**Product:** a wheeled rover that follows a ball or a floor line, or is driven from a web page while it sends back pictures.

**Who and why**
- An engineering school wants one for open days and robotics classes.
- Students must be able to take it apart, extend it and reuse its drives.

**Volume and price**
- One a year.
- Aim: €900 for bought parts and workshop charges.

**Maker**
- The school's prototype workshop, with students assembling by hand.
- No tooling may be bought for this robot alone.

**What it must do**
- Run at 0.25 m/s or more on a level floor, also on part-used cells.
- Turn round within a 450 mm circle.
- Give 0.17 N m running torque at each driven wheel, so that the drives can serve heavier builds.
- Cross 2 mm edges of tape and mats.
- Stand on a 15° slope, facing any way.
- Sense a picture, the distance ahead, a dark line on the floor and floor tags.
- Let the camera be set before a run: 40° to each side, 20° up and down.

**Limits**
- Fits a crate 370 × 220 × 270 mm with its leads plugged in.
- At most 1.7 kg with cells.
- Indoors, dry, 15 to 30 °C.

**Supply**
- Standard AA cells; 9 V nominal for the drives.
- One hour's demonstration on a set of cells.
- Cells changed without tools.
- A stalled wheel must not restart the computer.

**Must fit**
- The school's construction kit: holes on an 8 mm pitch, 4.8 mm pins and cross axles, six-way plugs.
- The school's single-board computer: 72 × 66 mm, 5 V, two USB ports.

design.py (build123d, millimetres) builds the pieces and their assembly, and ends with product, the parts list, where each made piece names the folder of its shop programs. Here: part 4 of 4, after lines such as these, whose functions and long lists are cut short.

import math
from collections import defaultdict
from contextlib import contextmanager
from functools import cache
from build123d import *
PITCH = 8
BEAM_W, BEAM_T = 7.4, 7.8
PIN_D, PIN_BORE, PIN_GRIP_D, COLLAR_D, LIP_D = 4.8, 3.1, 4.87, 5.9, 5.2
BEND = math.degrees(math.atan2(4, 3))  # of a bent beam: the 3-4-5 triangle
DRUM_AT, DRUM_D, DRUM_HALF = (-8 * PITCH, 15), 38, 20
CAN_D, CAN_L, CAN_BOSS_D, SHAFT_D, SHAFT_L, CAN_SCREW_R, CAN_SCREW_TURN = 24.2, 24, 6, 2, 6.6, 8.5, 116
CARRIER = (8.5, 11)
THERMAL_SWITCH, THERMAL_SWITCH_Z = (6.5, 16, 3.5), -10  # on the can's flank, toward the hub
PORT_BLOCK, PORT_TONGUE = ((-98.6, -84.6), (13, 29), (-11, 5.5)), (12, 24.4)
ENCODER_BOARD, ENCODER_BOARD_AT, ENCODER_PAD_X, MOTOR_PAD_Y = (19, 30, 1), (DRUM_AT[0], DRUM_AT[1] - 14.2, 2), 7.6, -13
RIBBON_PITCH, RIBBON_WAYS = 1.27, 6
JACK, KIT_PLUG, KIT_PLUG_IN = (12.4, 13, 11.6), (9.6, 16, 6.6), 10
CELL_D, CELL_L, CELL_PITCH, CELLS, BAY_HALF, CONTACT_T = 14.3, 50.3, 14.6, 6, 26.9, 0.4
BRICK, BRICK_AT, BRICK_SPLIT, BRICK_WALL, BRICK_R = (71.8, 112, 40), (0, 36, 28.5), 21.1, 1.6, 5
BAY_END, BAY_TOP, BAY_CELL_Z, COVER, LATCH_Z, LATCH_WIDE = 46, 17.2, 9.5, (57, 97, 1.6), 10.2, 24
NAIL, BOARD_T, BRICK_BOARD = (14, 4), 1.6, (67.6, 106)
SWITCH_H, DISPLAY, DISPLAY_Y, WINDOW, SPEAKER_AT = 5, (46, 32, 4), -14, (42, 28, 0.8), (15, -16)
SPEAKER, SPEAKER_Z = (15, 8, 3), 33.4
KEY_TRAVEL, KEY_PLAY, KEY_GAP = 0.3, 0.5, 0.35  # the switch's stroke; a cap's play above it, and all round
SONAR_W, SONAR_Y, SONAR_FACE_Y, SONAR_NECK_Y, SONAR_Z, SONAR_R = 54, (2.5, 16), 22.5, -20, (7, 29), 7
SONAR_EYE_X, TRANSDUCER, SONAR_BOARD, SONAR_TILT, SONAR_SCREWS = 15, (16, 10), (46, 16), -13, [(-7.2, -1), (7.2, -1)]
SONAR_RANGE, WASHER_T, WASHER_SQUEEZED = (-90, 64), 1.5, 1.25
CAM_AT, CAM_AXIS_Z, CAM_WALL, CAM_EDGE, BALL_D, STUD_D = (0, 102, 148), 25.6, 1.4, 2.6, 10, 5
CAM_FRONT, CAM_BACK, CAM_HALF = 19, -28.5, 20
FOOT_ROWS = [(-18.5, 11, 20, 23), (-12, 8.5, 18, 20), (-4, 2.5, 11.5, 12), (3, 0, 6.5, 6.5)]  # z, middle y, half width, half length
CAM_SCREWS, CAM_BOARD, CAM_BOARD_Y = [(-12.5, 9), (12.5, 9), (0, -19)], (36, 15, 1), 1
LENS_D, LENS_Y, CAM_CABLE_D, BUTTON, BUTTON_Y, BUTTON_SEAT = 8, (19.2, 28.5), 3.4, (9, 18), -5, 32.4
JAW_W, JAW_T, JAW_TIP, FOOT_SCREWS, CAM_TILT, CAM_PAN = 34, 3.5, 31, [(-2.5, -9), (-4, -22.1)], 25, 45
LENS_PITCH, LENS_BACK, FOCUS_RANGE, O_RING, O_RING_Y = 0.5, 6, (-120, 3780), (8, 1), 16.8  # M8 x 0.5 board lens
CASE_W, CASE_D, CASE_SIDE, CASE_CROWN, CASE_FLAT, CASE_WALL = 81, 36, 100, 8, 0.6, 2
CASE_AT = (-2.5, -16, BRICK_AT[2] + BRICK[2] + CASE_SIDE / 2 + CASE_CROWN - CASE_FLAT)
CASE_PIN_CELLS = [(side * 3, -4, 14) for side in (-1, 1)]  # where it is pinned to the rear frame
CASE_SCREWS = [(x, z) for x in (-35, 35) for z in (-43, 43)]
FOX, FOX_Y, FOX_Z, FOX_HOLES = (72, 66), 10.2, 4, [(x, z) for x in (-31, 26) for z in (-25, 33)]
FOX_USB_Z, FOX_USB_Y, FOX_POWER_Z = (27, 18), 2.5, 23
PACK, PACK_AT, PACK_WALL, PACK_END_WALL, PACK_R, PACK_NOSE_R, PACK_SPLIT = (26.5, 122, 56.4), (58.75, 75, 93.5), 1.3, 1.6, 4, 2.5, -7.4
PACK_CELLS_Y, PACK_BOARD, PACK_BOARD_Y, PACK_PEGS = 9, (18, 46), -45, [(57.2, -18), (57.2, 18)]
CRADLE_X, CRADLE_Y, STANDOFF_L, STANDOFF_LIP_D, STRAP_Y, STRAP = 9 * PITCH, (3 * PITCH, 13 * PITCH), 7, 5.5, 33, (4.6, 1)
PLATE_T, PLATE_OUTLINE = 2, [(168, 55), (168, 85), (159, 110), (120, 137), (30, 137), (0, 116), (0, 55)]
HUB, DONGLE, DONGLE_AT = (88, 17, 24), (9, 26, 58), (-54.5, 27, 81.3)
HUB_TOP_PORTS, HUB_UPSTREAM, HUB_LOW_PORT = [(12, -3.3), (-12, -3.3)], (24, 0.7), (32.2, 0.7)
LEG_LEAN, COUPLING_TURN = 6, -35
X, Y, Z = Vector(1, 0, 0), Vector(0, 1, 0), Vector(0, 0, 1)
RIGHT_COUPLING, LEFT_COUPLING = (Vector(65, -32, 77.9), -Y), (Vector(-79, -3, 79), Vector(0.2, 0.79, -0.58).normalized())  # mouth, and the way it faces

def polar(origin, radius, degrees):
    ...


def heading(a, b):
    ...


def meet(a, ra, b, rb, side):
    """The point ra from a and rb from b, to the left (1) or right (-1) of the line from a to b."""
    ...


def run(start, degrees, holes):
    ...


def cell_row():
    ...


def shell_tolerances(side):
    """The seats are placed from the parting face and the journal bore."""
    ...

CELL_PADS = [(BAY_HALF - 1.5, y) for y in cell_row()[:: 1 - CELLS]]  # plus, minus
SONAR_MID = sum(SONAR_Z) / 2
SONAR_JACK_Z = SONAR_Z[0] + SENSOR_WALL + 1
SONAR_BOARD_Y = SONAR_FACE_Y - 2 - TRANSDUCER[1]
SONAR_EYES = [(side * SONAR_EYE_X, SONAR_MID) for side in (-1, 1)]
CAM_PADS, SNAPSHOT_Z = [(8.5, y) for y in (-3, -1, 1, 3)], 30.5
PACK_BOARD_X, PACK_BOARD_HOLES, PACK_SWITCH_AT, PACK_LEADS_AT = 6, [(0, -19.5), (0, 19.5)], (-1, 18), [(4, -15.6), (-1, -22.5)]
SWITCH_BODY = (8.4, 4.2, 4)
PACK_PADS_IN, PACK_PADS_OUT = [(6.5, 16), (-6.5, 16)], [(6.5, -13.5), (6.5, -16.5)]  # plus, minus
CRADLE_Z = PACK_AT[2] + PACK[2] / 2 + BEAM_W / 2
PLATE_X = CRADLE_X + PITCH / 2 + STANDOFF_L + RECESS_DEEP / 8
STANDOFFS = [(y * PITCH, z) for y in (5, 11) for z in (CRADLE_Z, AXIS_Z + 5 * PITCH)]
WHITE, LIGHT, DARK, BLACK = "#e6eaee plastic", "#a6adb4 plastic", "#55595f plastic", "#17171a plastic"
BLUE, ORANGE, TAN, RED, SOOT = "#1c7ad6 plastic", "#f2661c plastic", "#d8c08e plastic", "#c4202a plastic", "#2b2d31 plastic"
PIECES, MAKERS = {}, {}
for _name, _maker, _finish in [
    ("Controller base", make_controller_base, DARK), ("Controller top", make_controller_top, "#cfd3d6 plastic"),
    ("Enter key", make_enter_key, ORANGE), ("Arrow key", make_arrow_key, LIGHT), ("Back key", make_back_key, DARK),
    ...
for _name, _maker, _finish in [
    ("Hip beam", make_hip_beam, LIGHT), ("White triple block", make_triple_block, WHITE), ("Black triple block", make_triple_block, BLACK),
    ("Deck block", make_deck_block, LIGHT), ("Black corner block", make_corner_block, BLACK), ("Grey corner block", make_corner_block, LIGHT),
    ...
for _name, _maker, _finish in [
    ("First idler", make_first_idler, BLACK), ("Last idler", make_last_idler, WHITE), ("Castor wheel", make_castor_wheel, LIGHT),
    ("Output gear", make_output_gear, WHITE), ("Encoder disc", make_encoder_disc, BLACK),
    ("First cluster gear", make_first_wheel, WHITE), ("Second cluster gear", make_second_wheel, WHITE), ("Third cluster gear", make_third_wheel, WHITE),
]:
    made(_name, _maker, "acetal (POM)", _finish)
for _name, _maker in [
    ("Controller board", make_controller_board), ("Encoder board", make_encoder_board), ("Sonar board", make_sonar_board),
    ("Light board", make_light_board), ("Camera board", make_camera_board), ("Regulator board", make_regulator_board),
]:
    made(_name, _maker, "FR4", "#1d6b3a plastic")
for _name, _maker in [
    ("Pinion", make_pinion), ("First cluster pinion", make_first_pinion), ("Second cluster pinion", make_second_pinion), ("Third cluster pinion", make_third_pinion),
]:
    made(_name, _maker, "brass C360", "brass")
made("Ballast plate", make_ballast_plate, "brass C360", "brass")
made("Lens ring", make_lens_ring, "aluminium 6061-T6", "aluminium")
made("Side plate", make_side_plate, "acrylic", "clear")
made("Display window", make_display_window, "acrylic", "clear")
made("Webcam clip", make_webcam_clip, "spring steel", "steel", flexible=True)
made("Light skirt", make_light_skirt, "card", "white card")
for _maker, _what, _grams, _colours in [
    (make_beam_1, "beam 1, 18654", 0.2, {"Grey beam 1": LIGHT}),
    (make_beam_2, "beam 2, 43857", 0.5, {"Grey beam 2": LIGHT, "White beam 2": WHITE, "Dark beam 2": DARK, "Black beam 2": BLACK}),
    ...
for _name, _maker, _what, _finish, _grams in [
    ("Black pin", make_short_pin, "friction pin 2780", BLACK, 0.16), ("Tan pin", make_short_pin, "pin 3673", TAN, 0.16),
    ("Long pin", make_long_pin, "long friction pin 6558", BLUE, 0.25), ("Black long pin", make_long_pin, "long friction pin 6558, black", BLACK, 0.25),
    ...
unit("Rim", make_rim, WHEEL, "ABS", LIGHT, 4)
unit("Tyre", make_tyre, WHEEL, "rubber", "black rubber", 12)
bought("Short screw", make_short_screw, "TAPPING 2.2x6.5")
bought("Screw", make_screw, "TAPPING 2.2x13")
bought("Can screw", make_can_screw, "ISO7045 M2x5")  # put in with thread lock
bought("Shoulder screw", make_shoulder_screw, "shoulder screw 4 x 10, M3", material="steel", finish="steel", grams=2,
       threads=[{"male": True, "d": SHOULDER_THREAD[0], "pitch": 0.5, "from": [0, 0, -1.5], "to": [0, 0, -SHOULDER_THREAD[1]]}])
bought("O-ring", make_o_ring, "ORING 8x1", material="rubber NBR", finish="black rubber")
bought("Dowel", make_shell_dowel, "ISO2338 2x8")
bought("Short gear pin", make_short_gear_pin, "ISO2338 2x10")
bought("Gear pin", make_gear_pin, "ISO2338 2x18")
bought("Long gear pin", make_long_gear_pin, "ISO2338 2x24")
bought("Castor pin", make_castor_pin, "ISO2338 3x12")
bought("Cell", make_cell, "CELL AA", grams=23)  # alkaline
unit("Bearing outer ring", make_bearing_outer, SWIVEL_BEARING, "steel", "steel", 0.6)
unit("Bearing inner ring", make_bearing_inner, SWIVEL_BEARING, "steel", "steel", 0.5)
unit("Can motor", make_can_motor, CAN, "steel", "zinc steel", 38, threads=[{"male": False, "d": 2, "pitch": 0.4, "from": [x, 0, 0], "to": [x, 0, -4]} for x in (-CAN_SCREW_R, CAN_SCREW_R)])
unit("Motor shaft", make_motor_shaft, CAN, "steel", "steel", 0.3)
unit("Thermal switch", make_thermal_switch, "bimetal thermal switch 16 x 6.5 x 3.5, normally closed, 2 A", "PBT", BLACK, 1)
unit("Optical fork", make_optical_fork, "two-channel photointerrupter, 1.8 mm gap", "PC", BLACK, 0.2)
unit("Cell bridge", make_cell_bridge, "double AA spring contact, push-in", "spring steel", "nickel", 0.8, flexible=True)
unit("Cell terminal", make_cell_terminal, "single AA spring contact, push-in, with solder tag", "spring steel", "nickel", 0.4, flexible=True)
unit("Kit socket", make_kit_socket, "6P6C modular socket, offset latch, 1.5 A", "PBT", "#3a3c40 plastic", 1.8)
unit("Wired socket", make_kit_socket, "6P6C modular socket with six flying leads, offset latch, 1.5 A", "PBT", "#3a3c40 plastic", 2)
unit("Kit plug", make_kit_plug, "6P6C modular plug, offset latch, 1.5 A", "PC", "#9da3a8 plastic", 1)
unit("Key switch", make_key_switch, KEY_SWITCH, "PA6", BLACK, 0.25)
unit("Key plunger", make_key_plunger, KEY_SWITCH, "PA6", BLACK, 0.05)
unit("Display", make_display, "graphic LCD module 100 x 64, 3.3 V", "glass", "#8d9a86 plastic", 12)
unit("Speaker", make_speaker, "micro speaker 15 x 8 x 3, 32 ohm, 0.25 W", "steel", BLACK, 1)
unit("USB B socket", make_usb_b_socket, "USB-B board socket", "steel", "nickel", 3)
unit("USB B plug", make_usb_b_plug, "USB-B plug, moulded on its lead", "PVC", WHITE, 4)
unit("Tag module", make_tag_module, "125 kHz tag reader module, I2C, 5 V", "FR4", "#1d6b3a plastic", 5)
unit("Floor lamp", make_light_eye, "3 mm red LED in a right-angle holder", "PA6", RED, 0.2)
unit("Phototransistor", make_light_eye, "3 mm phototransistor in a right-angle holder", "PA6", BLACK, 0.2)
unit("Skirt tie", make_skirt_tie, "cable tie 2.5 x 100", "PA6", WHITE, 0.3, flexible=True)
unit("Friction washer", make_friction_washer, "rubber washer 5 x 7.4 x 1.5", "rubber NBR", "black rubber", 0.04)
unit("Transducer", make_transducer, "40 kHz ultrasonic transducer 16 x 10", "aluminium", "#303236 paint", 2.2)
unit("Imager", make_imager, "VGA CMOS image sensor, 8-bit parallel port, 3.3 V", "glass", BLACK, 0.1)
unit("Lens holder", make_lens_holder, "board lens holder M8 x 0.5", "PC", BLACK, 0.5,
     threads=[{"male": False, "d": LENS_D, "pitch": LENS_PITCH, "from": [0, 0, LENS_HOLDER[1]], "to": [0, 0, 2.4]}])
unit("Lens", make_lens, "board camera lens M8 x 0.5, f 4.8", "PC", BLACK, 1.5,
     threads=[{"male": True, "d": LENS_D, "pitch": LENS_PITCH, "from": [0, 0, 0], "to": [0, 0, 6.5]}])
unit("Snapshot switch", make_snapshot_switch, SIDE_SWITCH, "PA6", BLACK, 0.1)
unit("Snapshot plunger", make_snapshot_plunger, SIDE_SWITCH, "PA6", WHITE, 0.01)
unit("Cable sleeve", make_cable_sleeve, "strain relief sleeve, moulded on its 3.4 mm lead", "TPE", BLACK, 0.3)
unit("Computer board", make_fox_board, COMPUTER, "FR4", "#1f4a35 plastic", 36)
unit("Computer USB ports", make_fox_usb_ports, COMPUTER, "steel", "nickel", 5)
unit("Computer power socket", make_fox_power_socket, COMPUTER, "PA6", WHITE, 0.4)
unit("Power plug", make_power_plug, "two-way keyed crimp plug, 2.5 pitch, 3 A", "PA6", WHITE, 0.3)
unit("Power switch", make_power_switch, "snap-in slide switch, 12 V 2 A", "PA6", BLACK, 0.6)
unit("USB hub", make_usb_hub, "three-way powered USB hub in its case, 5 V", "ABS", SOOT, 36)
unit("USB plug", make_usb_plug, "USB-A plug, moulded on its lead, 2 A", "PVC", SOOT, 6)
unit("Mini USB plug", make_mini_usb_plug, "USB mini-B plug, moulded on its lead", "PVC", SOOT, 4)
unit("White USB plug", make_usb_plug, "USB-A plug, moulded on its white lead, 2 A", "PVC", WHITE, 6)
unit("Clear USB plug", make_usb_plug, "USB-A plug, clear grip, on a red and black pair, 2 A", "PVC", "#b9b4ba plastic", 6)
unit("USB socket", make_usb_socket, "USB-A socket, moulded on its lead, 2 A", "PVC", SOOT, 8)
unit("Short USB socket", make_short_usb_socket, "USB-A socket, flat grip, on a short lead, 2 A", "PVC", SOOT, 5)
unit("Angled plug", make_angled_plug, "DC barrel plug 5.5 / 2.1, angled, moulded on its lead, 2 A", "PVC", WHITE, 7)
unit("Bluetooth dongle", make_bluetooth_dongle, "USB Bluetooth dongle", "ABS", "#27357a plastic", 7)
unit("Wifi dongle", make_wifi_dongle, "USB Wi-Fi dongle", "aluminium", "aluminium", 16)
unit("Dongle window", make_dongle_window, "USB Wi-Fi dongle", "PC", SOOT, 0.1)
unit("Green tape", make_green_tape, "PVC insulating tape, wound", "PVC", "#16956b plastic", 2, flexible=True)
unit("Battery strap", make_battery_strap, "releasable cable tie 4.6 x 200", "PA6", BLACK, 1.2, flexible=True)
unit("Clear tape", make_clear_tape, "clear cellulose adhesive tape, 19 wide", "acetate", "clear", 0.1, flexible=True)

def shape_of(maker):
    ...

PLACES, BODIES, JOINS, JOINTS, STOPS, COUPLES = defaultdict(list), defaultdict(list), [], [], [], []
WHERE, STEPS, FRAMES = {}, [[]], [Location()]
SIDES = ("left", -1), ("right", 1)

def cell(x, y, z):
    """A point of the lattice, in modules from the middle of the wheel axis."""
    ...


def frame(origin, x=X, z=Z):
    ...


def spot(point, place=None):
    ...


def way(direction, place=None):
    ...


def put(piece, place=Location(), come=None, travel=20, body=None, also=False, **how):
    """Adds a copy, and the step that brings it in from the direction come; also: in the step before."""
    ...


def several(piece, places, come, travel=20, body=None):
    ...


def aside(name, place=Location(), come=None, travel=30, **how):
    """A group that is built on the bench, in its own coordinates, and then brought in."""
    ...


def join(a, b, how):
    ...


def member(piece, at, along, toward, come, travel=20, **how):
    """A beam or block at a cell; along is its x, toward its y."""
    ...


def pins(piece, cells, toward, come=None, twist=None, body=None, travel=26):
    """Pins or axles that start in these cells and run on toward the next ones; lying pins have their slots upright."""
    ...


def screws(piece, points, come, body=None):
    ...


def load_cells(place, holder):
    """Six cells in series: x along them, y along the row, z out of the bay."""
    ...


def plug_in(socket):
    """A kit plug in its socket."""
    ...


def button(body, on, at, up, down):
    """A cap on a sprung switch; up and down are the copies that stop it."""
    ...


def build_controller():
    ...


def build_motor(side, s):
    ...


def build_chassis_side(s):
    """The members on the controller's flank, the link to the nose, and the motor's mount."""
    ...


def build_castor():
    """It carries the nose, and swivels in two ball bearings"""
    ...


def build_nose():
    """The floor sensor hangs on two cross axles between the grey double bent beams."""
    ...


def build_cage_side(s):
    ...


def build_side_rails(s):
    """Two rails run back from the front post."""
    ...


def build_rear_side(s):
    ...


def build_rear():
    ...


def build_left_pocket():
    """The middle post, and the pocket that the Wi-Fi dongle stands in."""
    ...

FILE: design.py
def build_battery():
    pins("Long pin", [(5, 6, 5), (5, 8, 5), (5, 10, 5), (5, 12, 5)], X)
    for y in (6, 10):
        member("Grey beam 3", (6, y, 5), Y, Z, X)
    shelf = [member("Grey beam 11", (7, 3, 5), Y, Z, X)]
    pins("Long pin", [(7, 3, 5), (7, 13, 5)], X)
    shelf += [member("Grey beam 11", (x, 3, 5), Y, Z, X) for x in (8, 9)]
    with aside("battery", Pos(*PACK_AT), X, 40):
        case = put("Battery case")
        load_cells(frame((0, PACK_CELLS_Y, 0), Z, -X), case)
        put("Regulator board", frame((PACK_BOARD_X, PACK_BOARD_Y, 0), -Y, -X), -X, 30)
        screws("Short screw", [(PACK_BOARD_X - BOARD_T, PACK_BOARD_Y + y, z) for y, z in PACK_BOARD_HOLES], -X)
        join(put("Power switch", frame((PACK_SWITCH_AT[0], -PACK[1] / 2, PACK_SWITCH_AT[1]), Z, -Y), -Y), case, "snap")
        for x, z in PACK_LEADS_AT:
            join(put("Cable sleeve", frame((x, 0.1 - PACK[1] / 2, z), X, -Y), -Y), case, "snap")
        join(put("Battery lid", come=-X), case, "snap")
    with aside("side plate", come=X):  # on the shelf's outer beam; it carries the cradle beam, which holds the case down
        plate = put("Side plate", frame((PLATE_X, 0, 0), Y, X))
        for y, z in STANDOFFS:
            put("Standoff", frame((CRADLE_X + PITCH / 2, y, z), Y, -X), -X)
            screws("Short screw", [(PLATE_X + PLATE_T, y, z)], X)
        cradle = put("Grey beam 11", frame((CRADLE_X, CRADLE_Y[0], CRADLE_Z), Y, X), -X)
    strap, tape = put("Battery strap", Pos(0, STRAP_Y, 0), in_place="tied"), put("Clear tape", Pos(0, 122, 0), Z)
    for name in (cradle, *shelf[::2]):
        join(strap, name, "tie")
    for name in (case, plate):
        join(tape, name, "glue")

def build_top_deck():
    with aside("top deck", come=Z):
        member("White beam 13", (-6, 9, 14), X, Y, None)
        pins("Axle pin", [(-2, 9, 14), (2, 9, 14)], Z)
        for s in (-1, 1):
            pins("Long pin", [(5 * s, 9, 14)], Z)
            member("White beam 15", (5 * s, 2, 15), Y, X, Z)
            member("Black triple block", (5 * s, 4, 16), Y, X, Z)
            pins("Black long pin", [(5 * s, 3, 17), (5 * s, 5, 17)], -Z, come=Z)
        with aside("rear bridge", come=Z):
            member("Dark beam 11", (-5, 1, 16), X, Y, None)
            pins("Long pin", [(-2, 1, 16), (2, 1, 16)], Z)
            member("Grey beam 5", (-2, 1, 17), X, Y, Z)
            pins("Axle pin", [(-1, 1, 17), (1, 1, 17)], Z)
            for s in (-1, 1):
                pins("Black long pin", [(5 * s, 1, 17)], -Z, come=Z)
                member("End block", (6 * s, 1, 15), s * X, Z, -Z)
                member("Dark beam 5", (5 * s, 1, 17), Y, X, Z)
    pins("Axle 3", [(-6, 1, 15)], -Y)
    pins("Tan axle pin", [(6, 0, 15)], Y, come=-Y)
    pins("Long axle pin", [(-6, 6, 16)], X)
    member("Grey long block", (-5, 6, 16), Y, X, X)
    pins("Bush pin", [(-5, 7, 17), (-5, 8, 17)], -Z, come=Z)


def build_guard():
    """Two arms over the webcam, on a triangle of bent beams."""
    rear, front = cell(0, 2, 18), cell(0, 7, 15)
    flat = lambda v: (v.Y, v.Z)
    aim = lambda degrees: Vector(0, *polar((0, 0), 1, degrees))
    tip = run((0, 0), 180 - BEND, 3)[-1]
    apex = meet(flat(rear), 5 * PITCH, flat(front), math.dist(tip, (6 * PITCH, 0)), 1)
    rise = heading(flat(rear), apex)
    knee, arm = rear + aim(rise) * 6 * PITCH, aim(rise - BEND)
    strut = heading(flat(front), apex) + heading((6 * PITCH, 0), tip) * -1 + 180
    strut_knee = Vector(0, *apex) - aim(strut) * 6 * PITCH
    with aside("guard", come=Z):
        put("Bent beam", frame(knee, -aim(rise), X))
        several("Long pin", [frame(knee + arm * k * PITCH - X * PITCH / 2, Y, X) for k in (0, 1)], -X)
        put("Axle 3", frame(Vector(0, *apex) - X * PITCH / 2, aim(strut), X), X)
        put("Axle 3", frame(rear - X * PITCH / 2, aim(rise), X), X)
        for s in (-1, 1):
            put("White beam 9", frame(knee + s * X * PITCH, arm, X), s * X)
            put("Bent beam", frame(strut_knee + s * X * PITCH, aim(strut), X), s * X)
            member("Grey short block", (s, 1, 18), Y, X, s * X)
        put("Axle 5", frame(front - X * 1.5 * PITCH, aim(strut), X), X, 45)
        for s in (-1, 1):
            member("Grey long block", (2 * s, 9, 15), -Y, Z, s * X)


def build_sonar():
    body, place = "sonar tilt", Pos(cell(0, 20, 8)) * Rot(SONAR_TILT, 0, 0)
    member("Small L beam", (-7, 18, 8), Y, Z, -X)
    with aside("sonar", place, path=[[PITCH + 1, 0, 0], [0, 50, 0]]):
        put("Sonar base", body=body)
        jack = put("Wired socket", Pos(0, SONAR_NECK_Y + 2.5, SONAR_JACK_Z) * Rot(0, 0, 180), Z, body=body)
        with aside("sonar face", come=Z):
            board = put("Sonar board", frame((0, SONAR_BOARD_Y, SONAR_MID), X, -Y), body=body)
            cans = several("Transducer", [frame((x, SONAR_BOARD_Y, z), X, Y) for x, z in SONAR_EYES], Y, body=body)
            face = put("Sonar face", come=Y, body=body)
            rings = several("Sonar ring", [frame((x, SONAR_FACE_Y - 2, z), X, Y) for x, z in SONAR_EYES], Y, body=body)
        put("Sonar cover", come=Z, body=body)
        screws("Screw", [(x, y, SONAR_MID - 5) for x, y in SONAR_SCREWS], -Z, body)
        for name in (*cans, *rings):
            join(name, face, "glue")
        for name in cans:
            join(name, board, "solder")
        put("Axle 3", frame((-PITCH / 2, 0, 0), Y, X), X, body=body)
        for s in (-1, 1):
            put("Axle coupler", Pos(2 * s * PITCH, 0, 0), s * X, body=body)
            shaft, inside = put("Axle 5", frame((3.5 * s * PITCH, 0, 0), Y, s * X), s * X, body=body), 7 * PITCH - BEAM_T / 2
            join(put("Half bush", frame((s * (inside - WASHER_SQUEEZED - BEAM_T / 4), 0, 0), Y, X), s * X, body=body), shaft, "press")
            washer = put("Friction washer", frame((s * (inside - WASHER_SQUEEZED / 2), 0, 0), Y, X), s * X, body=body)
        plug_in(jack)
    bracket = member("Small L beam", (7, 18, 8), Y, Z, X, 12)
    JOINTS.append({"name": body, "type": "hinge", "on": "frame", "moves": body, "at": spot((0, 0, 0), place), "axis": [1, 0, 0], "range": list(SONAR_RANGE), "holds_by": [washer, bracket]})


def build_webcam():
    body = "webcam swivel"
    with aside("webcam", Pos(*CAM_AT), path=[[0, -12.5, 0], [0, 0, 60]]):
        feet = [put("Left webcam foot")]
        with aside("webcam head", come=X):
            bottom = put("Webcam bottom", body=body)
            on_board = frame((0, CAM_BOARD_Y + CAM_BOARD[2], CAM_AXIS_Z), X, Y)
            with aside("camera", come=Z):
                board = put("Camera board", frame((0, CAM_BOARD_Y + CAM_BOARD[2], CAM_AXIS_Z), X, -Y), body=body)
                imager, holder = put("Imager", on_board, Y, body=body), put("Lens holder", on_board, Y, body=body)
                switch = put("Snapshot switch", frame((0, CAM_BOARD_Y, SNAPSHOT_Z), X, -Y), -Y, body=body)
                plunger = put("Snapshot plunger", frame((0, CAM_BOARD_Y, SNAPSHOT_Z), X, -Y), body="snapshot key", also=True)
                lens = put("Lens", on_board * Pos(0, 0, LENS_BACK), Y, body="focus")
                drag = put("O-ring", frame((0, O_RING_Y, CAM_AXIS_Z), X, Y), Y, body=body)
            put("Cable sleeve", frame((0, CAM_BACK, CAM_AXIS_Z), X, -Y), Z, body=body)
            with aside("webcam lid", come=Z):
                top = put("Webcam top", body=body)
                cap = put("Webcam button", come=-Z, body="snapshot key")
            screws("Short screw", [(x, y, CAM_AXIS_Z - 1.6) for x, y in CAM_SCREWS], -Z, body)
            ring = put("Lens ring", frame((0, LENS_Y[0], CAM_AXIS_Z), X, Y), Y, body="focus")
        clip = put("Webcam clip", Pos(0, 0, FOOT_ROWS[0][0]), X)
        feet.append(put("Right webcam foot", come=X))
        screws("Short screw", [(1.6, y, z) for y, z in FOOT_SCREWS], X)
    JOINS.extend([[imager, board, "solder"], [switch, board, "solder"], [holder, board, "glue"], [ring, lens, "glue"]])
    JOINTS.append({"name": body, "type": "ball", "on": "frame", "moves": body, "at": list(CAM_AT), "axis": [0, 0, 1], "holds_by": [bottom, feet[0]],
                   "range": {"tilt": [-CAM_TILT, CAM_TILT], "lean": [-CAM_TILT, CAM_TILT], "turn": [-CAM_PAN, CAM_PAN]}})
    JOINTS.append({"name": "focus", "type": "screw", "on": body, "moves": "focus", "at": spot(Vector(CAM_AT) + Z * CAM_AXIS_Z), "axis": [0, 1, 0],
                   "pitch": LENS_PITCH, "range": list(FOCUS_RANGE), "comes_out": True, "holds_by": [drag, lens]})
    button("snapshot key", body, Vector(CAM_AT) + Z * SNAPSHOT_Z, (cap, top), (plunger, switch))
    return clip


def build_computer():
    place = Pos(*CASE_AT)
    with aside("computer", place, Z, 120):
        front = put("Case front")
        board = put("Computer board", come=-Y, travel=30)
        ports, inlet = put("Computer USB ports", also=True), put("Computer power socket", also=True)
        screws("Short screw", [(x, FOX_Y, z) for x, z in FOX_HOLES], -Y)
        put("Case back", come=-Y)
        screws("Screw", [(x, -4, z) for x, z in CASE_SCREWS], -Y)
    join(front, "Controller top-1", "rests")
    pins("Bush pin", [(x, y - 2, z) for x, y, z in CASE_PIN_CELLS], Y, come=-Y)
    for piece, port in zip(("USB plug", "White USB plug"), HUB_TOP_PORTS):
        join(put(piece, WHERE["USB hub-1"] * frame((*port, HUB[2]), X, -Z), Z, 30), "USB hub-1", "press")
    join(inlet, board, "solder")
    join(put("Power plug", place, -X, 12), inlet, "press")
    for piece, z in zip(("Bluetooth dongle", "USB plug"), FOX_USB_Z[::-1]):
        join(put(piece, place * frame((CASE_W / 2, FOX_USB_Y, z), Y, -X), X), ports, "press")


def build_usb(ledge, deck):
    with aside("wifi", Pos(*DONGLE_AT), Z, 80):
        dongle = put("Wifi dongle")
        put("Dongle window", also=True)
        join(put("USB socket", frame((0, 0, DONGLE[2]), Y, -Z), Z), dongle, "press")
    join(dongle, ledge, "rests")
    tape = put("Green tape", Pos(*DONGLE_AT), in_place="wound")
    for name in (dongle, "White beam 15-1"):
        join(tape, name, "glue")
    with aside("right coupling", frame(RIGHT_COUPLING[0], X, RIGHT_COUPLING[1]), Z):
        socket = put("Short USB socket")
        join(socket, put("USB plug", Rot(180, 0, 0), Z), "press")
    for name in deck:
        join(socket, name, "rests")
    body, (mouth, ahead) = "left coupling", LEFT_COUPLING  # it only hangs in its leads
    with aside(body, frame(mouth, ahead.cross(X).normalized(), ahead) * Rot(0, 0, COUPLING_TURN), -X):
        join(put("USB socket", body=body), put("Clear USB plug", Rot(180, 0, 0), Z, body=body), "press")
    JOINTS.append({"name": body, "type": "hinge", "on": "frame", "moves": body, "at": spot(mouth), "axis": way(ahead), "range": [-10, 10], "slack": True})


def pinned():
    """Joins each pin and axle to the holes that it lies in."""
    key = lambda p: tuple(round(v * 2) for v in (Vector(p) + Vector(0.11, 0.11, 0.11)))
    holes = {}
    for name, place in WHERE.items():
        for at, axis, kind in getattr(shape_of(MAKERS[name.rpartition("-")[0]]), "holes", ()):
            holes[key(spot(at, place))] = name, kind
    for name, place in WHERE.items():
        piece = name.rpartition("-")[0]
        for i in getattr(shape_of(MAKERS[piece]), "cells", ()):
            holder, kind = holes.get(key(spot((0, 0, (i + 0.5) * PITCH), place)), (None, None))
            keyed = "axle" in piece.lower() and (i >= 0 or "pin" not in piece)
            if holder and (kind == "axle" or not keyed):
                join(name, holder, "press" if keyed else "snap")


def build():
    front_ports, rear_ports, usb = build_controller()
    drives, jacks = [], []
    for s in (-1, 1):
        build_chassis_side(s)
    build_castor()
    for side, s in SIDES:
        jack, drive = build_motor(side, s)
        jacks.append(jack)
        drives.append(drive)
    jacks.append(build_nose())
    for name in [*front_ports[1:], *rear_ports[1:]]:
        plug_in(name)
    join(put("USB B plug", WHERE[usb], -Y), usb, "press")
    for s in (-1, 1):
        build_cage_side(s)
    ledge = build_left_pocket()
    _, right_deck = [build_rear_side(s) for s in (-1, 1)]
    jacks.append(build_rear())
    front_beam = member("White beam 13", (-6, 16, 13), X, Y, -Z)
    for s in (-1, 1):
        build_side_rails(s)
    build_battery()
    build_top_deck()
    join(build_webcam(), front_beam, "clamp")
    build_guard()
    build_sonar()
    for name in jacks:
        plug_in(name)
    build_computer()
    build_usb(ledge, right_deck)
    pinned()
    return drives


def copies(piece):
    return [place * shape_of(MAKERS[piece]) for place in PLACES[piece]]


# ---------------------------------------------------------------- cables
# Rails
#   9 V, six AA cells in the controller behind a 3 A resettable fuse and a switch that blocks reversed cells, 2.5 A with both
#     wheels held: one 3.7 A H-bridge for each wheel motor, which chops at 1.2 A and reports the current (0.7 A at rated
#     torque; the processor ends a stall, and a thermal switch on the can backs it up), through ports B and C
#     and their 1.5 A six-wire leads, which also carry the encoders' 5 V and two channels.
#   3.3 V and 5 V, 0.1 A each, from two 0.25 A low-dropout regulators, each straight off the 9 V: processors, radio and
#     display (down to 3.6 V of the cells), and through ports 2 to 4 the floor sensor, the ultrasonic head and the tag
#     reader. The dark key switches the 9 V off; there is no brake or stop button.
#   5 V, six AA cells, switch, polarity guard and step-down board in the battery case, 1.5 A: through the clear extension lead and the red
#     and black pair to the computer and its Bluetooth dongle, and through the thin white lead to the hub, which feeds the
#     webcam and the Wi-Fi dongle; the hub's third port only talks to the controller.
TAILS = {  # where a lead leaves each kind of piece, and which way
    "Kit plug": ((0, KIT_PLUG[1] - KIT_PLUG_IN, JACK[2] / 2), Y), "USB B plug": ((0, 16, JACK[2] / 2), Y),
    "USB plug": ((0, 0, -30), -Z), "White USB plug": ((0, 0, -30), -Z), "Clear USB plug": ((0, 0, -30), -Z), "USB socket": ((0, 0, -45), -Z),
    "Mini USB plug": ((0, 0, -30), -Z), "Short USB socket": ((0, 0, -24), -Z), "Angled plug": ((0, -6, -29), -Z), "Cable sleeve": ((0, 0, 8.9), Z),
    "Power plug": ((-CASE_W / 2 - 6, FOX_Y - 3.4, FOX_POWER_Z), -X),
}
KIT_LEAD, BLACK_LEAD, WHITE_LEAD, CLEAR_LEAD = (3, "black rubber"), (CAM_CABLE_D, "black rubber"), (4, "#f1f3f5 plastic"), (4, "#b4b9bd plastic")
POWER_LEAD = (CAM_CABLE_D, WHITE_LEAD[1])
RED_WIRE, BLACK_WIRE, RED_LINK, BLACK_LINK = (1.4, RED), (1.4, BLACK), (1.2, RED), (1.2, BLACK)
RIBBON = [(0.9, finish) for finish in (WHITE, BLACK, RED, "#2c9a48 plastic", "#e8cf2e plastic", BLUE)]
LEADS = [
    (KIT_LEAD, "Kit plug-4", "Kit plug-7", [  # left motor
        (-8, -32, 57), (-17, -40, 55), (-32, -38, 52), (-44, -27, 52), (-54, -13, 51), (-64, 8, 51), (-67, 36, 53), (-66, 61, 58),
        (-64, 89, 60), (-60, 112, 68), (-57, 126, 65), (-55, 131, 52), (-53, 124, 43), (-53, 117, 41)]),
    (KIT_LEAD, "Kit plug-5", "Kit plug-8", [  # right motor
        (8, -32, 56), (13, -40, 50), (27, -39, 40), (42, -27, 39), (54, -12, 43), (66, 17, 48), (77, 43, 51), (80, 66, 50), (79, 92, 51),
        (80, 113, 57), (79, 125, 54), (67, 132, 45), (58, 123, 41), (57, 116, 41)]),
    (KIT_LEAD, "Kit plug-1", "Kit plug-9", [  # floor sensor, round the ultrasonic head's swing
        (-8, 108, 60), (-14, 119, 69), (-22, 131, 77), (-26, 143, 79), (-22, 154, 78), (-12, 159, 75), (-3, 160, 69)]),
    (KIT_LEAD, "Kit plug-2", "Kit plug-6", [  # ultrasonic head, with slack for its tilt
        (4, 108, 56), (-7, 117, 54), (-25, 119, 59), (-42, 117, 72), (-52, 113, 93), (-51, 102, 111), (-47, 88, 118), (-37, 70, 117),
        (-22, 60, 109), (-5, 62, 101), (4, 71, 98), (8, 91, 100), (2, 117, 106)]),
    (KIT_LEAD, "Kit plug-3", "Kit plug-10", [  # tag reader, by way of the black coil
        (20, 106, 59), (18, 113, 69), (14, 111, 79), (9, 96, 89), (-2, 68, 91), (-20, 56, 98), (-39, 58, 102), (-54, 66, 98), (-64, 72, 85),
        (-70, 68, 70), (-71, 52, 56), (-72, 19, 54), (-65, -7, 52), (-54, -38, 48), (-49, -64, 51), (-46, -84, 67), (-34, -93, 84),
        (-16, -95, 93), (11, -90, 93), (25, -97, 90), (26, -111, 89), (12, -122, 94), (-18, -116, 107), (-45, -118, 122), (-71, -120, 132),
        (-83, -119, 128), (-89, -117, 117), (-87, -116, 106), (-73, -113, 96), (-43, -109, 92), (-9, -98, 82), (16, -87, 79), (27, -91, 79),
        (33, -101, 79), (30, -112, 80), (16, -120, 83), (-10, -119, 95), (-37, -122, 114), (-54, -124, 122), (-69, -124, 117),
        (-74, -121, 108), (-72, -118, 98), (-58, -114, 88), (-37, -111, 89), (-5, -114, 99), (12, -114, 108), (17, -106, 114),
        (16, -98, 117), (8, -90, 119), (-16, -89, 111), (-49, -85, 104), (-64, -90, 97), (-68, -98, 91), (-64, -109, 85), (-43, -117, 78),
        (-33, -116, 68), (-29, -109, 51), (-31, -94, 40)]),
    (BLACK_LEAD, "Cable sleeve-3", "USB plug-2", [  # webcam, with its spare length bundled in the cage
        (1, 48, 174), (10, 29, 169), (16, 19, 157), (18, 16, 141), (17, 26, 126), (17, 35, 124), (17, 45, 129), (17, 49, 139),
        (18, 46, 153), (16, 40, 160), (12, 28, 161), (8, 17, 150), (5, 16, 134), (3, 28, 123), (3, 42, 124), (1, 50, 135), (-2, 50, 145),
        (-7, 48, 153), (-14, 39, 158), (-21, 27, 153), (-22, 21, 141), (-12, 19, 122), (2, 19, 117), (17, 19, 121), (30, 19, 138),
        (33, 17, 160), (31, 10, 183), (27, -6, 200), (22, -24, 204), (19, -43, 196), (16, -55, 180), (13, -57, 160)]),
    (CLEAR_LEAD, "USB socket-1", "USB plug-1", [  # Wi-Fi dongle
        (-52, 27, 211), (-41, 26, 227), (-19, 26, 235), (0, 28, 230), (19, 33, 212), (27, 43, 185), (24, 55, 153), (24, 58, 131),
        (23, 51, 106), (26, 35, 94), (37, 15, 97), (47, -4, 102), (47, -26, 95), (48, -31, 77), (49, -30, 57), (46, -33, 50), (38, -42, 46),
        (33, -50, 52)]),
    (CLEAR_LEAD, "USB plug-3", "Mini USB plug-1", [  # computer to hub
        (84, -10, 152), (95, 1, 151), (98, 19, 151), (88, 43, 152), (72, 55, 149), (53, 57, 139), (35, 49, 125), (28, 35, 115),
        (33, 18, 110), (41, 3, 108), (43, -16, 99), (41, -21, 80), (41, -20, 62), (39, -29, 45), (33, -42, 42), (28, -49, 47)]),
    (CLEAR_LEAD, "USB plug-4", "USB socket-2", [  # 5 V extension, round the back of the computer
        (66, -75, 79), (74, -85, 86), (82, -85, 93), (93, -71, 104), (96, -41, 109), (95, -12, 118), (84, 4, 124), (73, 8, 125),
        (61, 5, 122), (52, -7, 117), (49, -25, 111), (50, -43, 107), (53, -59, 111), (50, -68, 122), (41, -66, 140), (30, -52, 158),
        (12, -41, 173), (-6, -38, 180), (-25, -37, 178), (-45, -39, 167), (-66, -43, 151), (-79, -52, 127), (-85, -49, 116)]),
    (WHITE_LEAD, "White USB plug-1", "USB B plug-1", [  # hub to controller, by way of the white coil
        (-14, -55, 153), (-25, -55, 162), (-39, -55, 161), (-55, -55, 148), (-73, -55, 131), (-86, -65, 123), (-88, -77, 121),
        (-84, -88, 124), (-65, -98, 134), (-41, -104, 153), (-26, -109, 156), (-13, -109, 152), (-6, -103, 146), (-8, -89, 135),
        (-23, -79, 130), (-50, -78, 127), (-61, -75, 136), (-62, -71, 149), (-34, -62, 168), (-6, -62, 168), (7, -72, 164), (10, -86, 159),
        (7, -93, 157), (-9, -103, 154), (-37, -106, 143), (-58, -115, 130), (-70, -112, 127), (-79, -100, 130), (-77, -90, 138),
        (-70, -86, 145), (-46, -92, 156), (-21, -93, 165), (-14, -90, 163), (-8, -82, 154), (-9, -78, 147), (-26, -72, 132),
        (-52, -70, 123), (-68, -71, 123), (-79, -76, 133), (-78, -81, 146), (-69, -84, 154), (-51, -85, 157), (-28, -89, 147),
        (-14, -87, 125), (-8, -80, 100), (-7, -76, 75), (-5, -66, 58), (4, -57, 53), (15, -48, 54)]),
    (POWER_LEAD, "Angled plug-1", "Cable sleeve-2", [  # 5 V for the hub
        (-84, -52, 101), (-90, -50, 112), (-83, -46, 128), (-62, -47, 140), (-47, -47, 150), (-33, -52, 153), (-24, -63, 146),
        (-19, -71, 126), (-15, -74, 100), (-12, -76, 75), (-7, -71, 53), (1, -62, 41), (14, -46, 33), (34, -28, 36), (47, -19, 49),
        (55, -11, 62)]),
    (RED_WIRE, "Clear USB plug-1", "Power plug-1", [  # 5 V to the computer
        (-74, 25, 57), (-77, 26, 55), (-83, 23, 51), (-87, 16, 53), (-89, -8, 66), (-85, -29, 82), (-73, -32, 96), (-60, -29, 118),
        (-61, -18, 138), (-57, -11, 145)]),
    (BLACK_WIRE, "Clear USB plug-1", "Power plug-1", [  # its return
        (-74, 27, 59), (-78, 29, 54), (-83, 27, 52), (-87, 21, 53), (-88, 4, 63), (-85, -23, 78), (-78, -30, 87), (-62, -29, 107),
        (-57, -25, 128), (-60, -16, 144), (-56, -10, 149)]),
]


def body_of(name):
    return next((body for body, names in BODIES.items() if name in names), "frame")


def tail(name, sign, shift=0):
    at, out = TAILS[name.rpartition("-")[0]]
    return [body_of(name), spot(Vector(at) + out.cross(Y if out != Y else X) * shift, WHERE[name]), way(out * sign, WHERE[name])]


def lead(kind, through):
    """A cable that passes each point in line with its neighbours, unless a direction is given."""
    for i, (_, at, *given) in enumerate(through):
        if not given:
            before, here, after = (Vector(through[min(max(k, 0), len(through) - 1)][1]) for k in (i - 1, i, i + 1))
            back, on = here - before, after - here
            along = back * on.length**2 + on * back.length**2 if back.length and on.length else back + on
            through[i].append([round(v, 3) for v in along.normalized()])
    return {"d": kind[0], "finish": kind[1], "through": through}


def wire(kind, inside, first, points, last):
    """A wire in the coordinates of the copy that it lies in, leaving toward first and arriving toward last."""
    through = [[body_of(inside), spot(p, WHERE[inside])] for p in points]
    for end, toward in ((0, first), (-1, last)):
        through[end].append(way(Vector(toward).normalized(), WHERE[inside]))
    return lead(kind, through)


def ribbon_row(middle=0):
    return [middle + (i - (RIBBON_WAYS - 1) / 2) * RIBBON_PITCH for i in range(RIBBON_WAYS)]


def inner_wires():
    x, y, z = ENCODER_BOARD_AT
    face, tag_z = y + ENCODER_BOARD[2], CARRIER[0] - CAN_L - 1.5
    for carrier in ("Motor carrier-1", "Motor carrier-2"):
        for kind, at in zip(RIBBON, ribbon_row(sum(PORT_BLOCK[2]) / 2)):  # socket to encoder board
            yield wire(kind, carrier, X, [(PORT_BLOCK[0][0] + JACK[1], sum(PORT_BLOCK[1]) / 2, at), (-80, 17.5, at), (-77.5, 9, at), (x - ENCODER_PAD_X, face, at)], (0.6, -0.8, 0))
        # encoder board to the can's terminals; the red wire goes by way of the thermal switch
        left, right, pad_z = x - ENCODER_PAD_X, x + ENCODER_PAD_X, z + MOTOR_PAD_Y
        black, red = ((*polar(DRUM_AT, 8, CAN_SCREW_TURN + turn), tag_z) for turn in (90, -90))
        switch_x, middle, foot = x + (CAN_D + THERMAL_SWITCH[2]) / 2, DRUM_AT[1], THERMAL_SWITCH_Z
        yield wire(RIBBON[1], carrier, (0, 1, -1), [(left, face, pad_z), (left, face + 4.2, tag_z - 0.1), black], Y)
        yield wire(RIBBON[2], carrier, (1, 1, -0.5), [(right, face, pad_z), (x + 12.2, middle - 7.9, foot - 3.2), (switch_x, middle - 1.6, foot)], Z)
        yield wire(RIBBON[2], carrier, -Z, [(switch_x, middle + 1.6, foot), (x + 12.6, middle + 2.4, tag_z + 0.7), red], (-1, 0.2, 0))
    for kind, (x, y) in zip((RED_LINK, BLACK_LINK), CELL_PADS):  # the controller's cells
        yield wire(kind, "Controller base-1", Z, [(x + 0.5, y, BAY_CELL_Z + 3.5), (x, y, BRICK_SPLIT)], Z)
    for kind, x in zip(RIBBON, ribbon_row()):  # ultrasonic head
        yield wire(kind, "Sonar base-1", Y, [(x, SONAR_NECK_Y + 2.5 + JACK[1], SONAR_MID - 1), (x, SONAR_BOARD_Y - BOARD_T, SONAR_MID)], Y)
    (x, y), back = SPEAKER_AT, BRICK[0] / 2 - BRICK_WALL - SPEAKER[2]
    for kind, side in zip(RIBBON[1:], (-3, 3)):  # speaker
        yield wire(kind, "Controller base-1", Z, [(x + side, y, BRICK_SPLIT + BOARD_T), (24, y + side / 2, SPEAKER_Z - 3), (back, y + side, SPEAKER_Z - 1)], X)
    back = CAM_BACK
    yield wire(BLACK_LEAD, "Webcam bottom-1", Y, [(0, back - 8.9, CAM_AXIS_Z), (0, back + 2.6, CAM_AXIS_Z)], Y)
    for kind, (x, y) in zip([RIBBON[i] for i in (2, 1, 0, 3)], CAM_PADS):  # the webcam's lead, round the screw post
        yield wire(kind, "Webcam bottom-1", Y, [(0, back + 2.6, CAM_AXIS_Z + y / 3), (4.5, -20, CAM_AXIS_Z + y / 2), (x, CAM_BOARD_Y, CAM_AXIS_Z + y)], Y)
    case, top, end = "Battery case-1", BAY_HALF - 1.05, -PACK[1] / 2
    pad = lambda u, v: (PACK_BOARD_X - BOARD_T, PACK_BOARD_Y - u, v)
    plus, minus = (PACK_CELLS_Y + y for y in cell_row()[:: CELLS - 1])
    (x, z), tags = PACK_SWITCH_AT, end + SWITCH_BODY[2]
    yield wire(RED_LINK, case, (-1, -0.3, 0), [(-4, plus, top), (-9.5, plus - 6, 24), (-8, tags + 10, 22), (x, tags, z + 2)], (0.5, -1, -0.1))
    yield wire(RED_LINK, case, (0.2, 1, 0), [(x, tags, z - 1), pad(*PACK_PADS_IN[0])], (1, 0.5, -0.1))
    yield wire(BLACK_LINK, case, -X, [(-4, minus, top), (-9.5, minus - 4, 25.4), (-9.5, minus - 14, 22), (-9.5, plus + 12, 21), (-8.5, plus - 6, 17.5), pad(*PACK_PADS_IN[1])], X)
    pack, (first, second) = WHERE[case], PACK_LEADS_AT
    for kind, (u, v), shift in zip((RED_LINK, BLACK_LINK), PACK_PADS_OUT, (0.7, -0.7)):  # each 5 V pad takes a core of both leads
        yield wire(kind, case, (-0.55, -1, 0), [pad(u, v), (first[0] - 0.4, end + 2.7, (v + first[1]) / 2)], (0.2, -1, 0))
        yield wire(kind, case, (-1, 0, -0.5), [pad(u, v), (second[0] - shift, end + 2.7, second[1])], (-0.1, -1, -0.5))
    inside = [["frame", spot((x, end + 2.7, z), pack), [0, -1, 0]] for x, z in PACK_LEADS_AT]
    yield lead(BLACK_LEAD, [inside[0], tail("Cable sleeve-1", 1), tail("Short USB socket-1", -1)])
    yield lead(POWER_LEAD, [inside[1], tail("Cable sleeve-2", 1)])


def rubber_band():
    """A figure of eight between the two pins of the rear bridge."""
    r, top = LIP_D / 2 + 0.7, BEAM_T / 2 + 0.8
    half = [(0, 0, top), (11, r, top), (2 * PITCH, r, 2.5), (2 * PITCH + r, 0, 2), (2 * PITCH, -r, 2.5), (11, -r, top)]
    eight = half + [(0, 0, top + 1.2)] + [(-x, y, z) for x, y, z in half[1:]] + half[:1]
    return lead((1.2, "#e08c86 plastic"), [["frame", spot(cell(0, 1, 18) + Vector(p))] for p in eight])


def coil_tie():
    loop = [(-25, -58, 160), (-29, -68, 170), (-37, -86, 166), (-31, -108, 161), (-12, -116, 148), (2, -100, 140), (-10, -81, 130), (-20, -62, 140)]
    return lead((2, WHITE_LEAD[1]), [["frame", list(p)] for p in loop + loop[:1]])


def cables():
    drawn = [*inner_wires(), rubber_band(), coil_tie()]
    for kind, first, last, points in LEADS:
        shift = {RED_WIRE: 0.8, BLACK_WIRE: -0.8}.get(kind, 0)
        drawn.append(lead(kind, [tail(first, 1, shift), *(["frame", list(p)] for p in points), tail(last, -1, shift)]))
    return drawn


if __name__ == "__main__":
    drives = build()
    assembly = Compound(children=[
        *copies("Grey beam 1"),  # Grey beam 1
        *copies("Grey beam 2"),  # Grey beam 2
        *copies("White beam 2"),  # White beam 2
        *copies("Dark beam 2"),  # Dark beam 2
        *copies("Black beam 2"),  # Black beam 2
        *copies("Grey beam 5"),  # Grey beam 5
        *copies("Dark beam 5"),  # Dark beam 5
        *copies("Grey beam 7"),  # Grey beam 7
        *copies("White beam 7"),  # White beam 7
        *copies("White beam 9"),  # White beam 9
        *copies("Grey beam 11"),  # Grey beam 11
        *copies("Dark beam 11"),  # Dark beam 11
        *copies("White beam 11"),  # White beam 11
        *copies("White beam 13"),  # White beam 13
        *copies("White beam 15"),  # White beam 15
        *copies("Large L beam"),  # Large L beam
        *copies("White L beam"),  # White L beam
        *copies("Small L beam"),  # Small L beam
        *copies("Grey L beam"),  # Grey L beam
        *copies("T beam"),  # T beam
        *copies("Hip beam"),  # Hip beam
        *copies("Bent beam"),  # Bent beam
        *copies("Dark double bent beam"),  # Dark double bent beam
        *copies("Grey double bent beam"),  # Grey double bent beam
        *copies("Grey short block"),  # Grey short block
        *copies("Black short block"),  # Black short block
        *copies("Grey long block"),  # Grey long block
        *copies("Black long block"),  # Black long block
        *copies("Black double block"),  # Black double block
        *copies("White triple block"),  # White triple block
        *copies("Black triple block"),  # Black triple block
        *copies("Deck block"),  # Deck block
        *copies("Black corner block"),  # Black corner block
        *copies("Grey corner block"),  # Grey corner block
        *copies("End block"),  # End block
        *copies("Angle connector"),  # Angle connector
        *copies("Axle coupler"),  # Axle coupler
        *copies("Orange tooth"),  # Orange tooth
        *copies("Bush"),  # Bush
        *copies("Half bush"),  # Half bush
        *copies("Rim"),  # Rim
        *copies("Controller base"),  # Controller base
        *copies("Controller top"),  # Controller top
        *copies("Enter key"),  # Enter key
        *copies("Arrow key"),  # Arrow key
        *copies("Back key"),  # Back key
        *copies("Sensor base"),  # Sensor base
        *copies("Sensor cover"),  # Sensor cover
        *copies("Sonar base"),  # Sonar base
        *copies("Sonar cover"),  # Sonar cover
        *copies("Sonar face"),  # Sonar face
        *copies("Sonar ring"),  # Sonar ring
        *copies("Webcam top"),  # Webcam top
        *copies("Webcam bottom"),  # Webcam bottom
        *copies("Webcam button"),  # Webcam button
        *copies("Lens holder"),  # Lens holder
        *copies("Case front"),  # Case front
        *copies("Case back"),  # Case back
        *copies("Battery case"),  # Battery case
        *copies("Battery lid"),  # Battery lid
        *copies("Black pin"),  # Black pin
        *copies("Tan pin"),  # Tan pin
        *copies("Long pin"),  # Long pin
        *copies("Black long pin"),  # Black long pin
        *copies("Axle pin"),  # Axle pin
        *copies("Tan axle pin"),  # Tan axle pin

        *copies("Grey axle pin"),  # Grey axle pin
        *copies("Long axle pin"),  # Long axle pin
        *copies("Axle 2"),  # Axle 2
        *copies("Bush pin"),  # Bush pin
        *copies("Standoff"),  # Standoff
        *copies("Motor bridge"),  # Motor bridge
        *copies("Castor fork"),  # Castor fork
        *copies("Motor shell"),  # Motor shell
        *copies("Motor cover"),  # Motor cover
        *copies("Motor carrier"),  # Motor carrier
        *copies("Hub disc"),  # Hub disc
        *copies("Grey beam 3"),  # Grey beam 3
        *copies("Cell cover"),  # Cell cover
        *copies("Left webcam foot"),  # Left webcam foot
        *copies("Right webcam foot"),  # Right webcam foot
        *copies("Axle 3"),  # Axle 3
        *copies("Axle 5"),  # Axle 5
        *copies("Axle 6"),  # Axle 6
        *copies("Tan axle 5"),  # Tan axle 5
        *copies("Axle 11"),  # Axle 11
        *copies("First idler"),  # First idler
        *copies("Last idler"),  # Last idler
        *copies("Castor wheel"),  # Castor wheel
        *copies("Output gear"),  # Output gear
        *copies("Encoder disc"),  # Encoder disc
        *copies("First cluster gear"),  # First cluster gear
        *copies("Second cluster gear"),  # Second cluster gear
        *copies("Third cluster gear"),  # Third cluster gear
        *copies("Controller board"),  # Controller board
        *copies("Encoder board"),  # Encoder board
        *copies("Sonar board"),  # Sonar board
        *copies("Light board"),  # Light board
        *copies("Camera board"),  # Camera board
        *copies("Regulator board"),  # Regulator board
        *copies("Pinion"),  # Pinion
        *copies("First cluster pinion"),  # First cluster pinion
        *copies("Second cluster pinion"),  # Second cluster pinion
        *copies("Third cluster pinion"),  # Third cluster pinion
        *copies("Tyre"),  # Tyre
        *copies("Ballast plate"),  # Ballast plate
        *copies("Lens ring"),  # Lens ring
        *copies("Side plate"),  # Side plate
        *copies("Display window"),  # Display window
        *copies("Webcam clip"),  # Webcam clip
        *copies("Light skirt"),  # Light skirt
        *copies("Short screw"),  # Short screw
        *copies("Screw"),  # Screw
        *copies("Can screw"),  # Can screw
        *copies("Shoulder screw"),  # Shoulder screw
        *copies("Bearing outer ring"),  # Bearing outer ring
        *copies("Bearing inner ring"),  # Bearing inner ring
        *copies("O-ring"),  # O-ring
        *copies("Dowel"),  # Dowel
        *copies("Short gear pin"),  # Short gear pin
        *copies("Gear pin"),  # Gear pin
        *copies("Long gear pin"),  # Long gear pin
        *copies("Castor pin"),  # Castor pin
        *copies("Cell"),  # Cell
        *copies("Can motor"),  # Can motor
        *copies("Motor shaft"),  # Motor shaft
        *copies("Thermal switch"),  # Thermal switch
        *copies("Optical fork"),  # Optical fork
        *copies("Cell bridge"),  # Cell bridge
        *copies("Cell terminal"),  # Cell terminal
        *copies("Kit socket"),  # Kit socket
        *copies("Wired socket"),  # Wired socket
        *copies("Kit plug"),  # Kit plug
        *copies("Key switch"),  # Key switch
        *copies("Key plunger"),  # Key plunger
        *copies("Display"),  # Display
        *copies("Speaker"),  # Speaker
        *copies("USB B socket"),  # USB B socket
        *copies("USB B plug"),  # USB B plug
        *copies("Tag module"),  # Tag module
        *copies("Floor lamp"),  # Floor lamp
        *copies("Phototransistor"),  # Phototransistor
        *copies("Skirt tie"),  # Skirt tie
        *copies("Friction washer"),  # Friction washer
        *copies("Transducer"),  # Transducer
        *copies("Imager"),  # Imager
        *copies("Lens"),  # Lens
        *copies("Snapshot switch"),  # Snapshot switch
        *copies("Snapshot plunger"),  # Snapshot plunger
        *copies("Cable sleeve"),  # Cable sleeve
        *copies("Computer board"),  # Computer board
        *copies("Computer USB ports"),  # Computer USB ports
        *copies("Computer power socket"),  # Computer power socket
        *copies("Power plug"),  # Power plug
        *copies("Power switch"),  # Power switch
        *copies("USB hub"),  # USB hub
        *copies("USB plug"),  # USB plug
        *copies("Mini USB plug"),  # Mini USB plug
        *copies("White USB plug"),  # White USB plug
        *copies("Clear USB plug"),  # Clear USB plug
        *copies("USB socket"),  # USB socket
        *copies("Short USB socket"),  # Short USB socket
        *copies("Angled plug"),  # Angled plug
        *copies("Bluetooth dongle"),  # Bluetooth dongle
        *copies("Wifi dongle"),  # Wifi dongle
        *copies("Dongle window"),  # Dongle window
        *copies("Green tape"),  # Green tape
        *copies("Battery strap"),  # Battery strap
        *copies("Clear tape"),  # Clear tape
    ])
    product = {
        "name": "Suiveur Fox wheeled rover",
        "yearly": 1,  # a one-off student robot
        "pieces": PIECES,
        "bodies": {"frame": [], **BODIES},
        "joins": JOINS,
        "joints": JOINTS,
        "stops": STOPS,
        "couples": COUPLES,
        "drives": drives,
        "rolls": {"along": [0, 1, 0], "wheels": [["left wheel", "Tyre-1"], ["right wheel", "Tyre-2"], ["castor wheel", "Castor wheel-1"]]},
        "tolerances": {"Motor shell": shell_tolerances(-1), "Motor cover": shell_tolerances(1)},
        "cables": cables(),
        "order": STEPS[0],
        "show": [
            {"move": {"enter key": KEY_TRAVEL}, "seconds": 0.2},
            {"move": {"enter key": 0}, "seconds": 0.2},
            {"move": {"roll": 300}, "seconds": 2},
            {"move": {"webcam swivel.turn": 25, "sonar tilt": -SONAR_TILT}, "seconds": 0.7},
            {"move": {"webcam swivel.turn": -25, "sonar tilt": 30}, "seconds": 1},
            {"move": {"webcam swivel.turn": 0, "webcam swivel.lean": CAM_TILT, "sonar tilt": 0}, "seconds": 0.6},
            {"move": {"webcam swivel.lean": 0}, "seconds": 0.4},
            {"move": {"roll": 0}, "seconds": 2},
        ],
        "spec": {
            "grams": 1550, "volts": 9,
            "loads": [{"joint": drive["joint"], "newton_metres": drive["rated"]} for drive in drives],
        },
    }
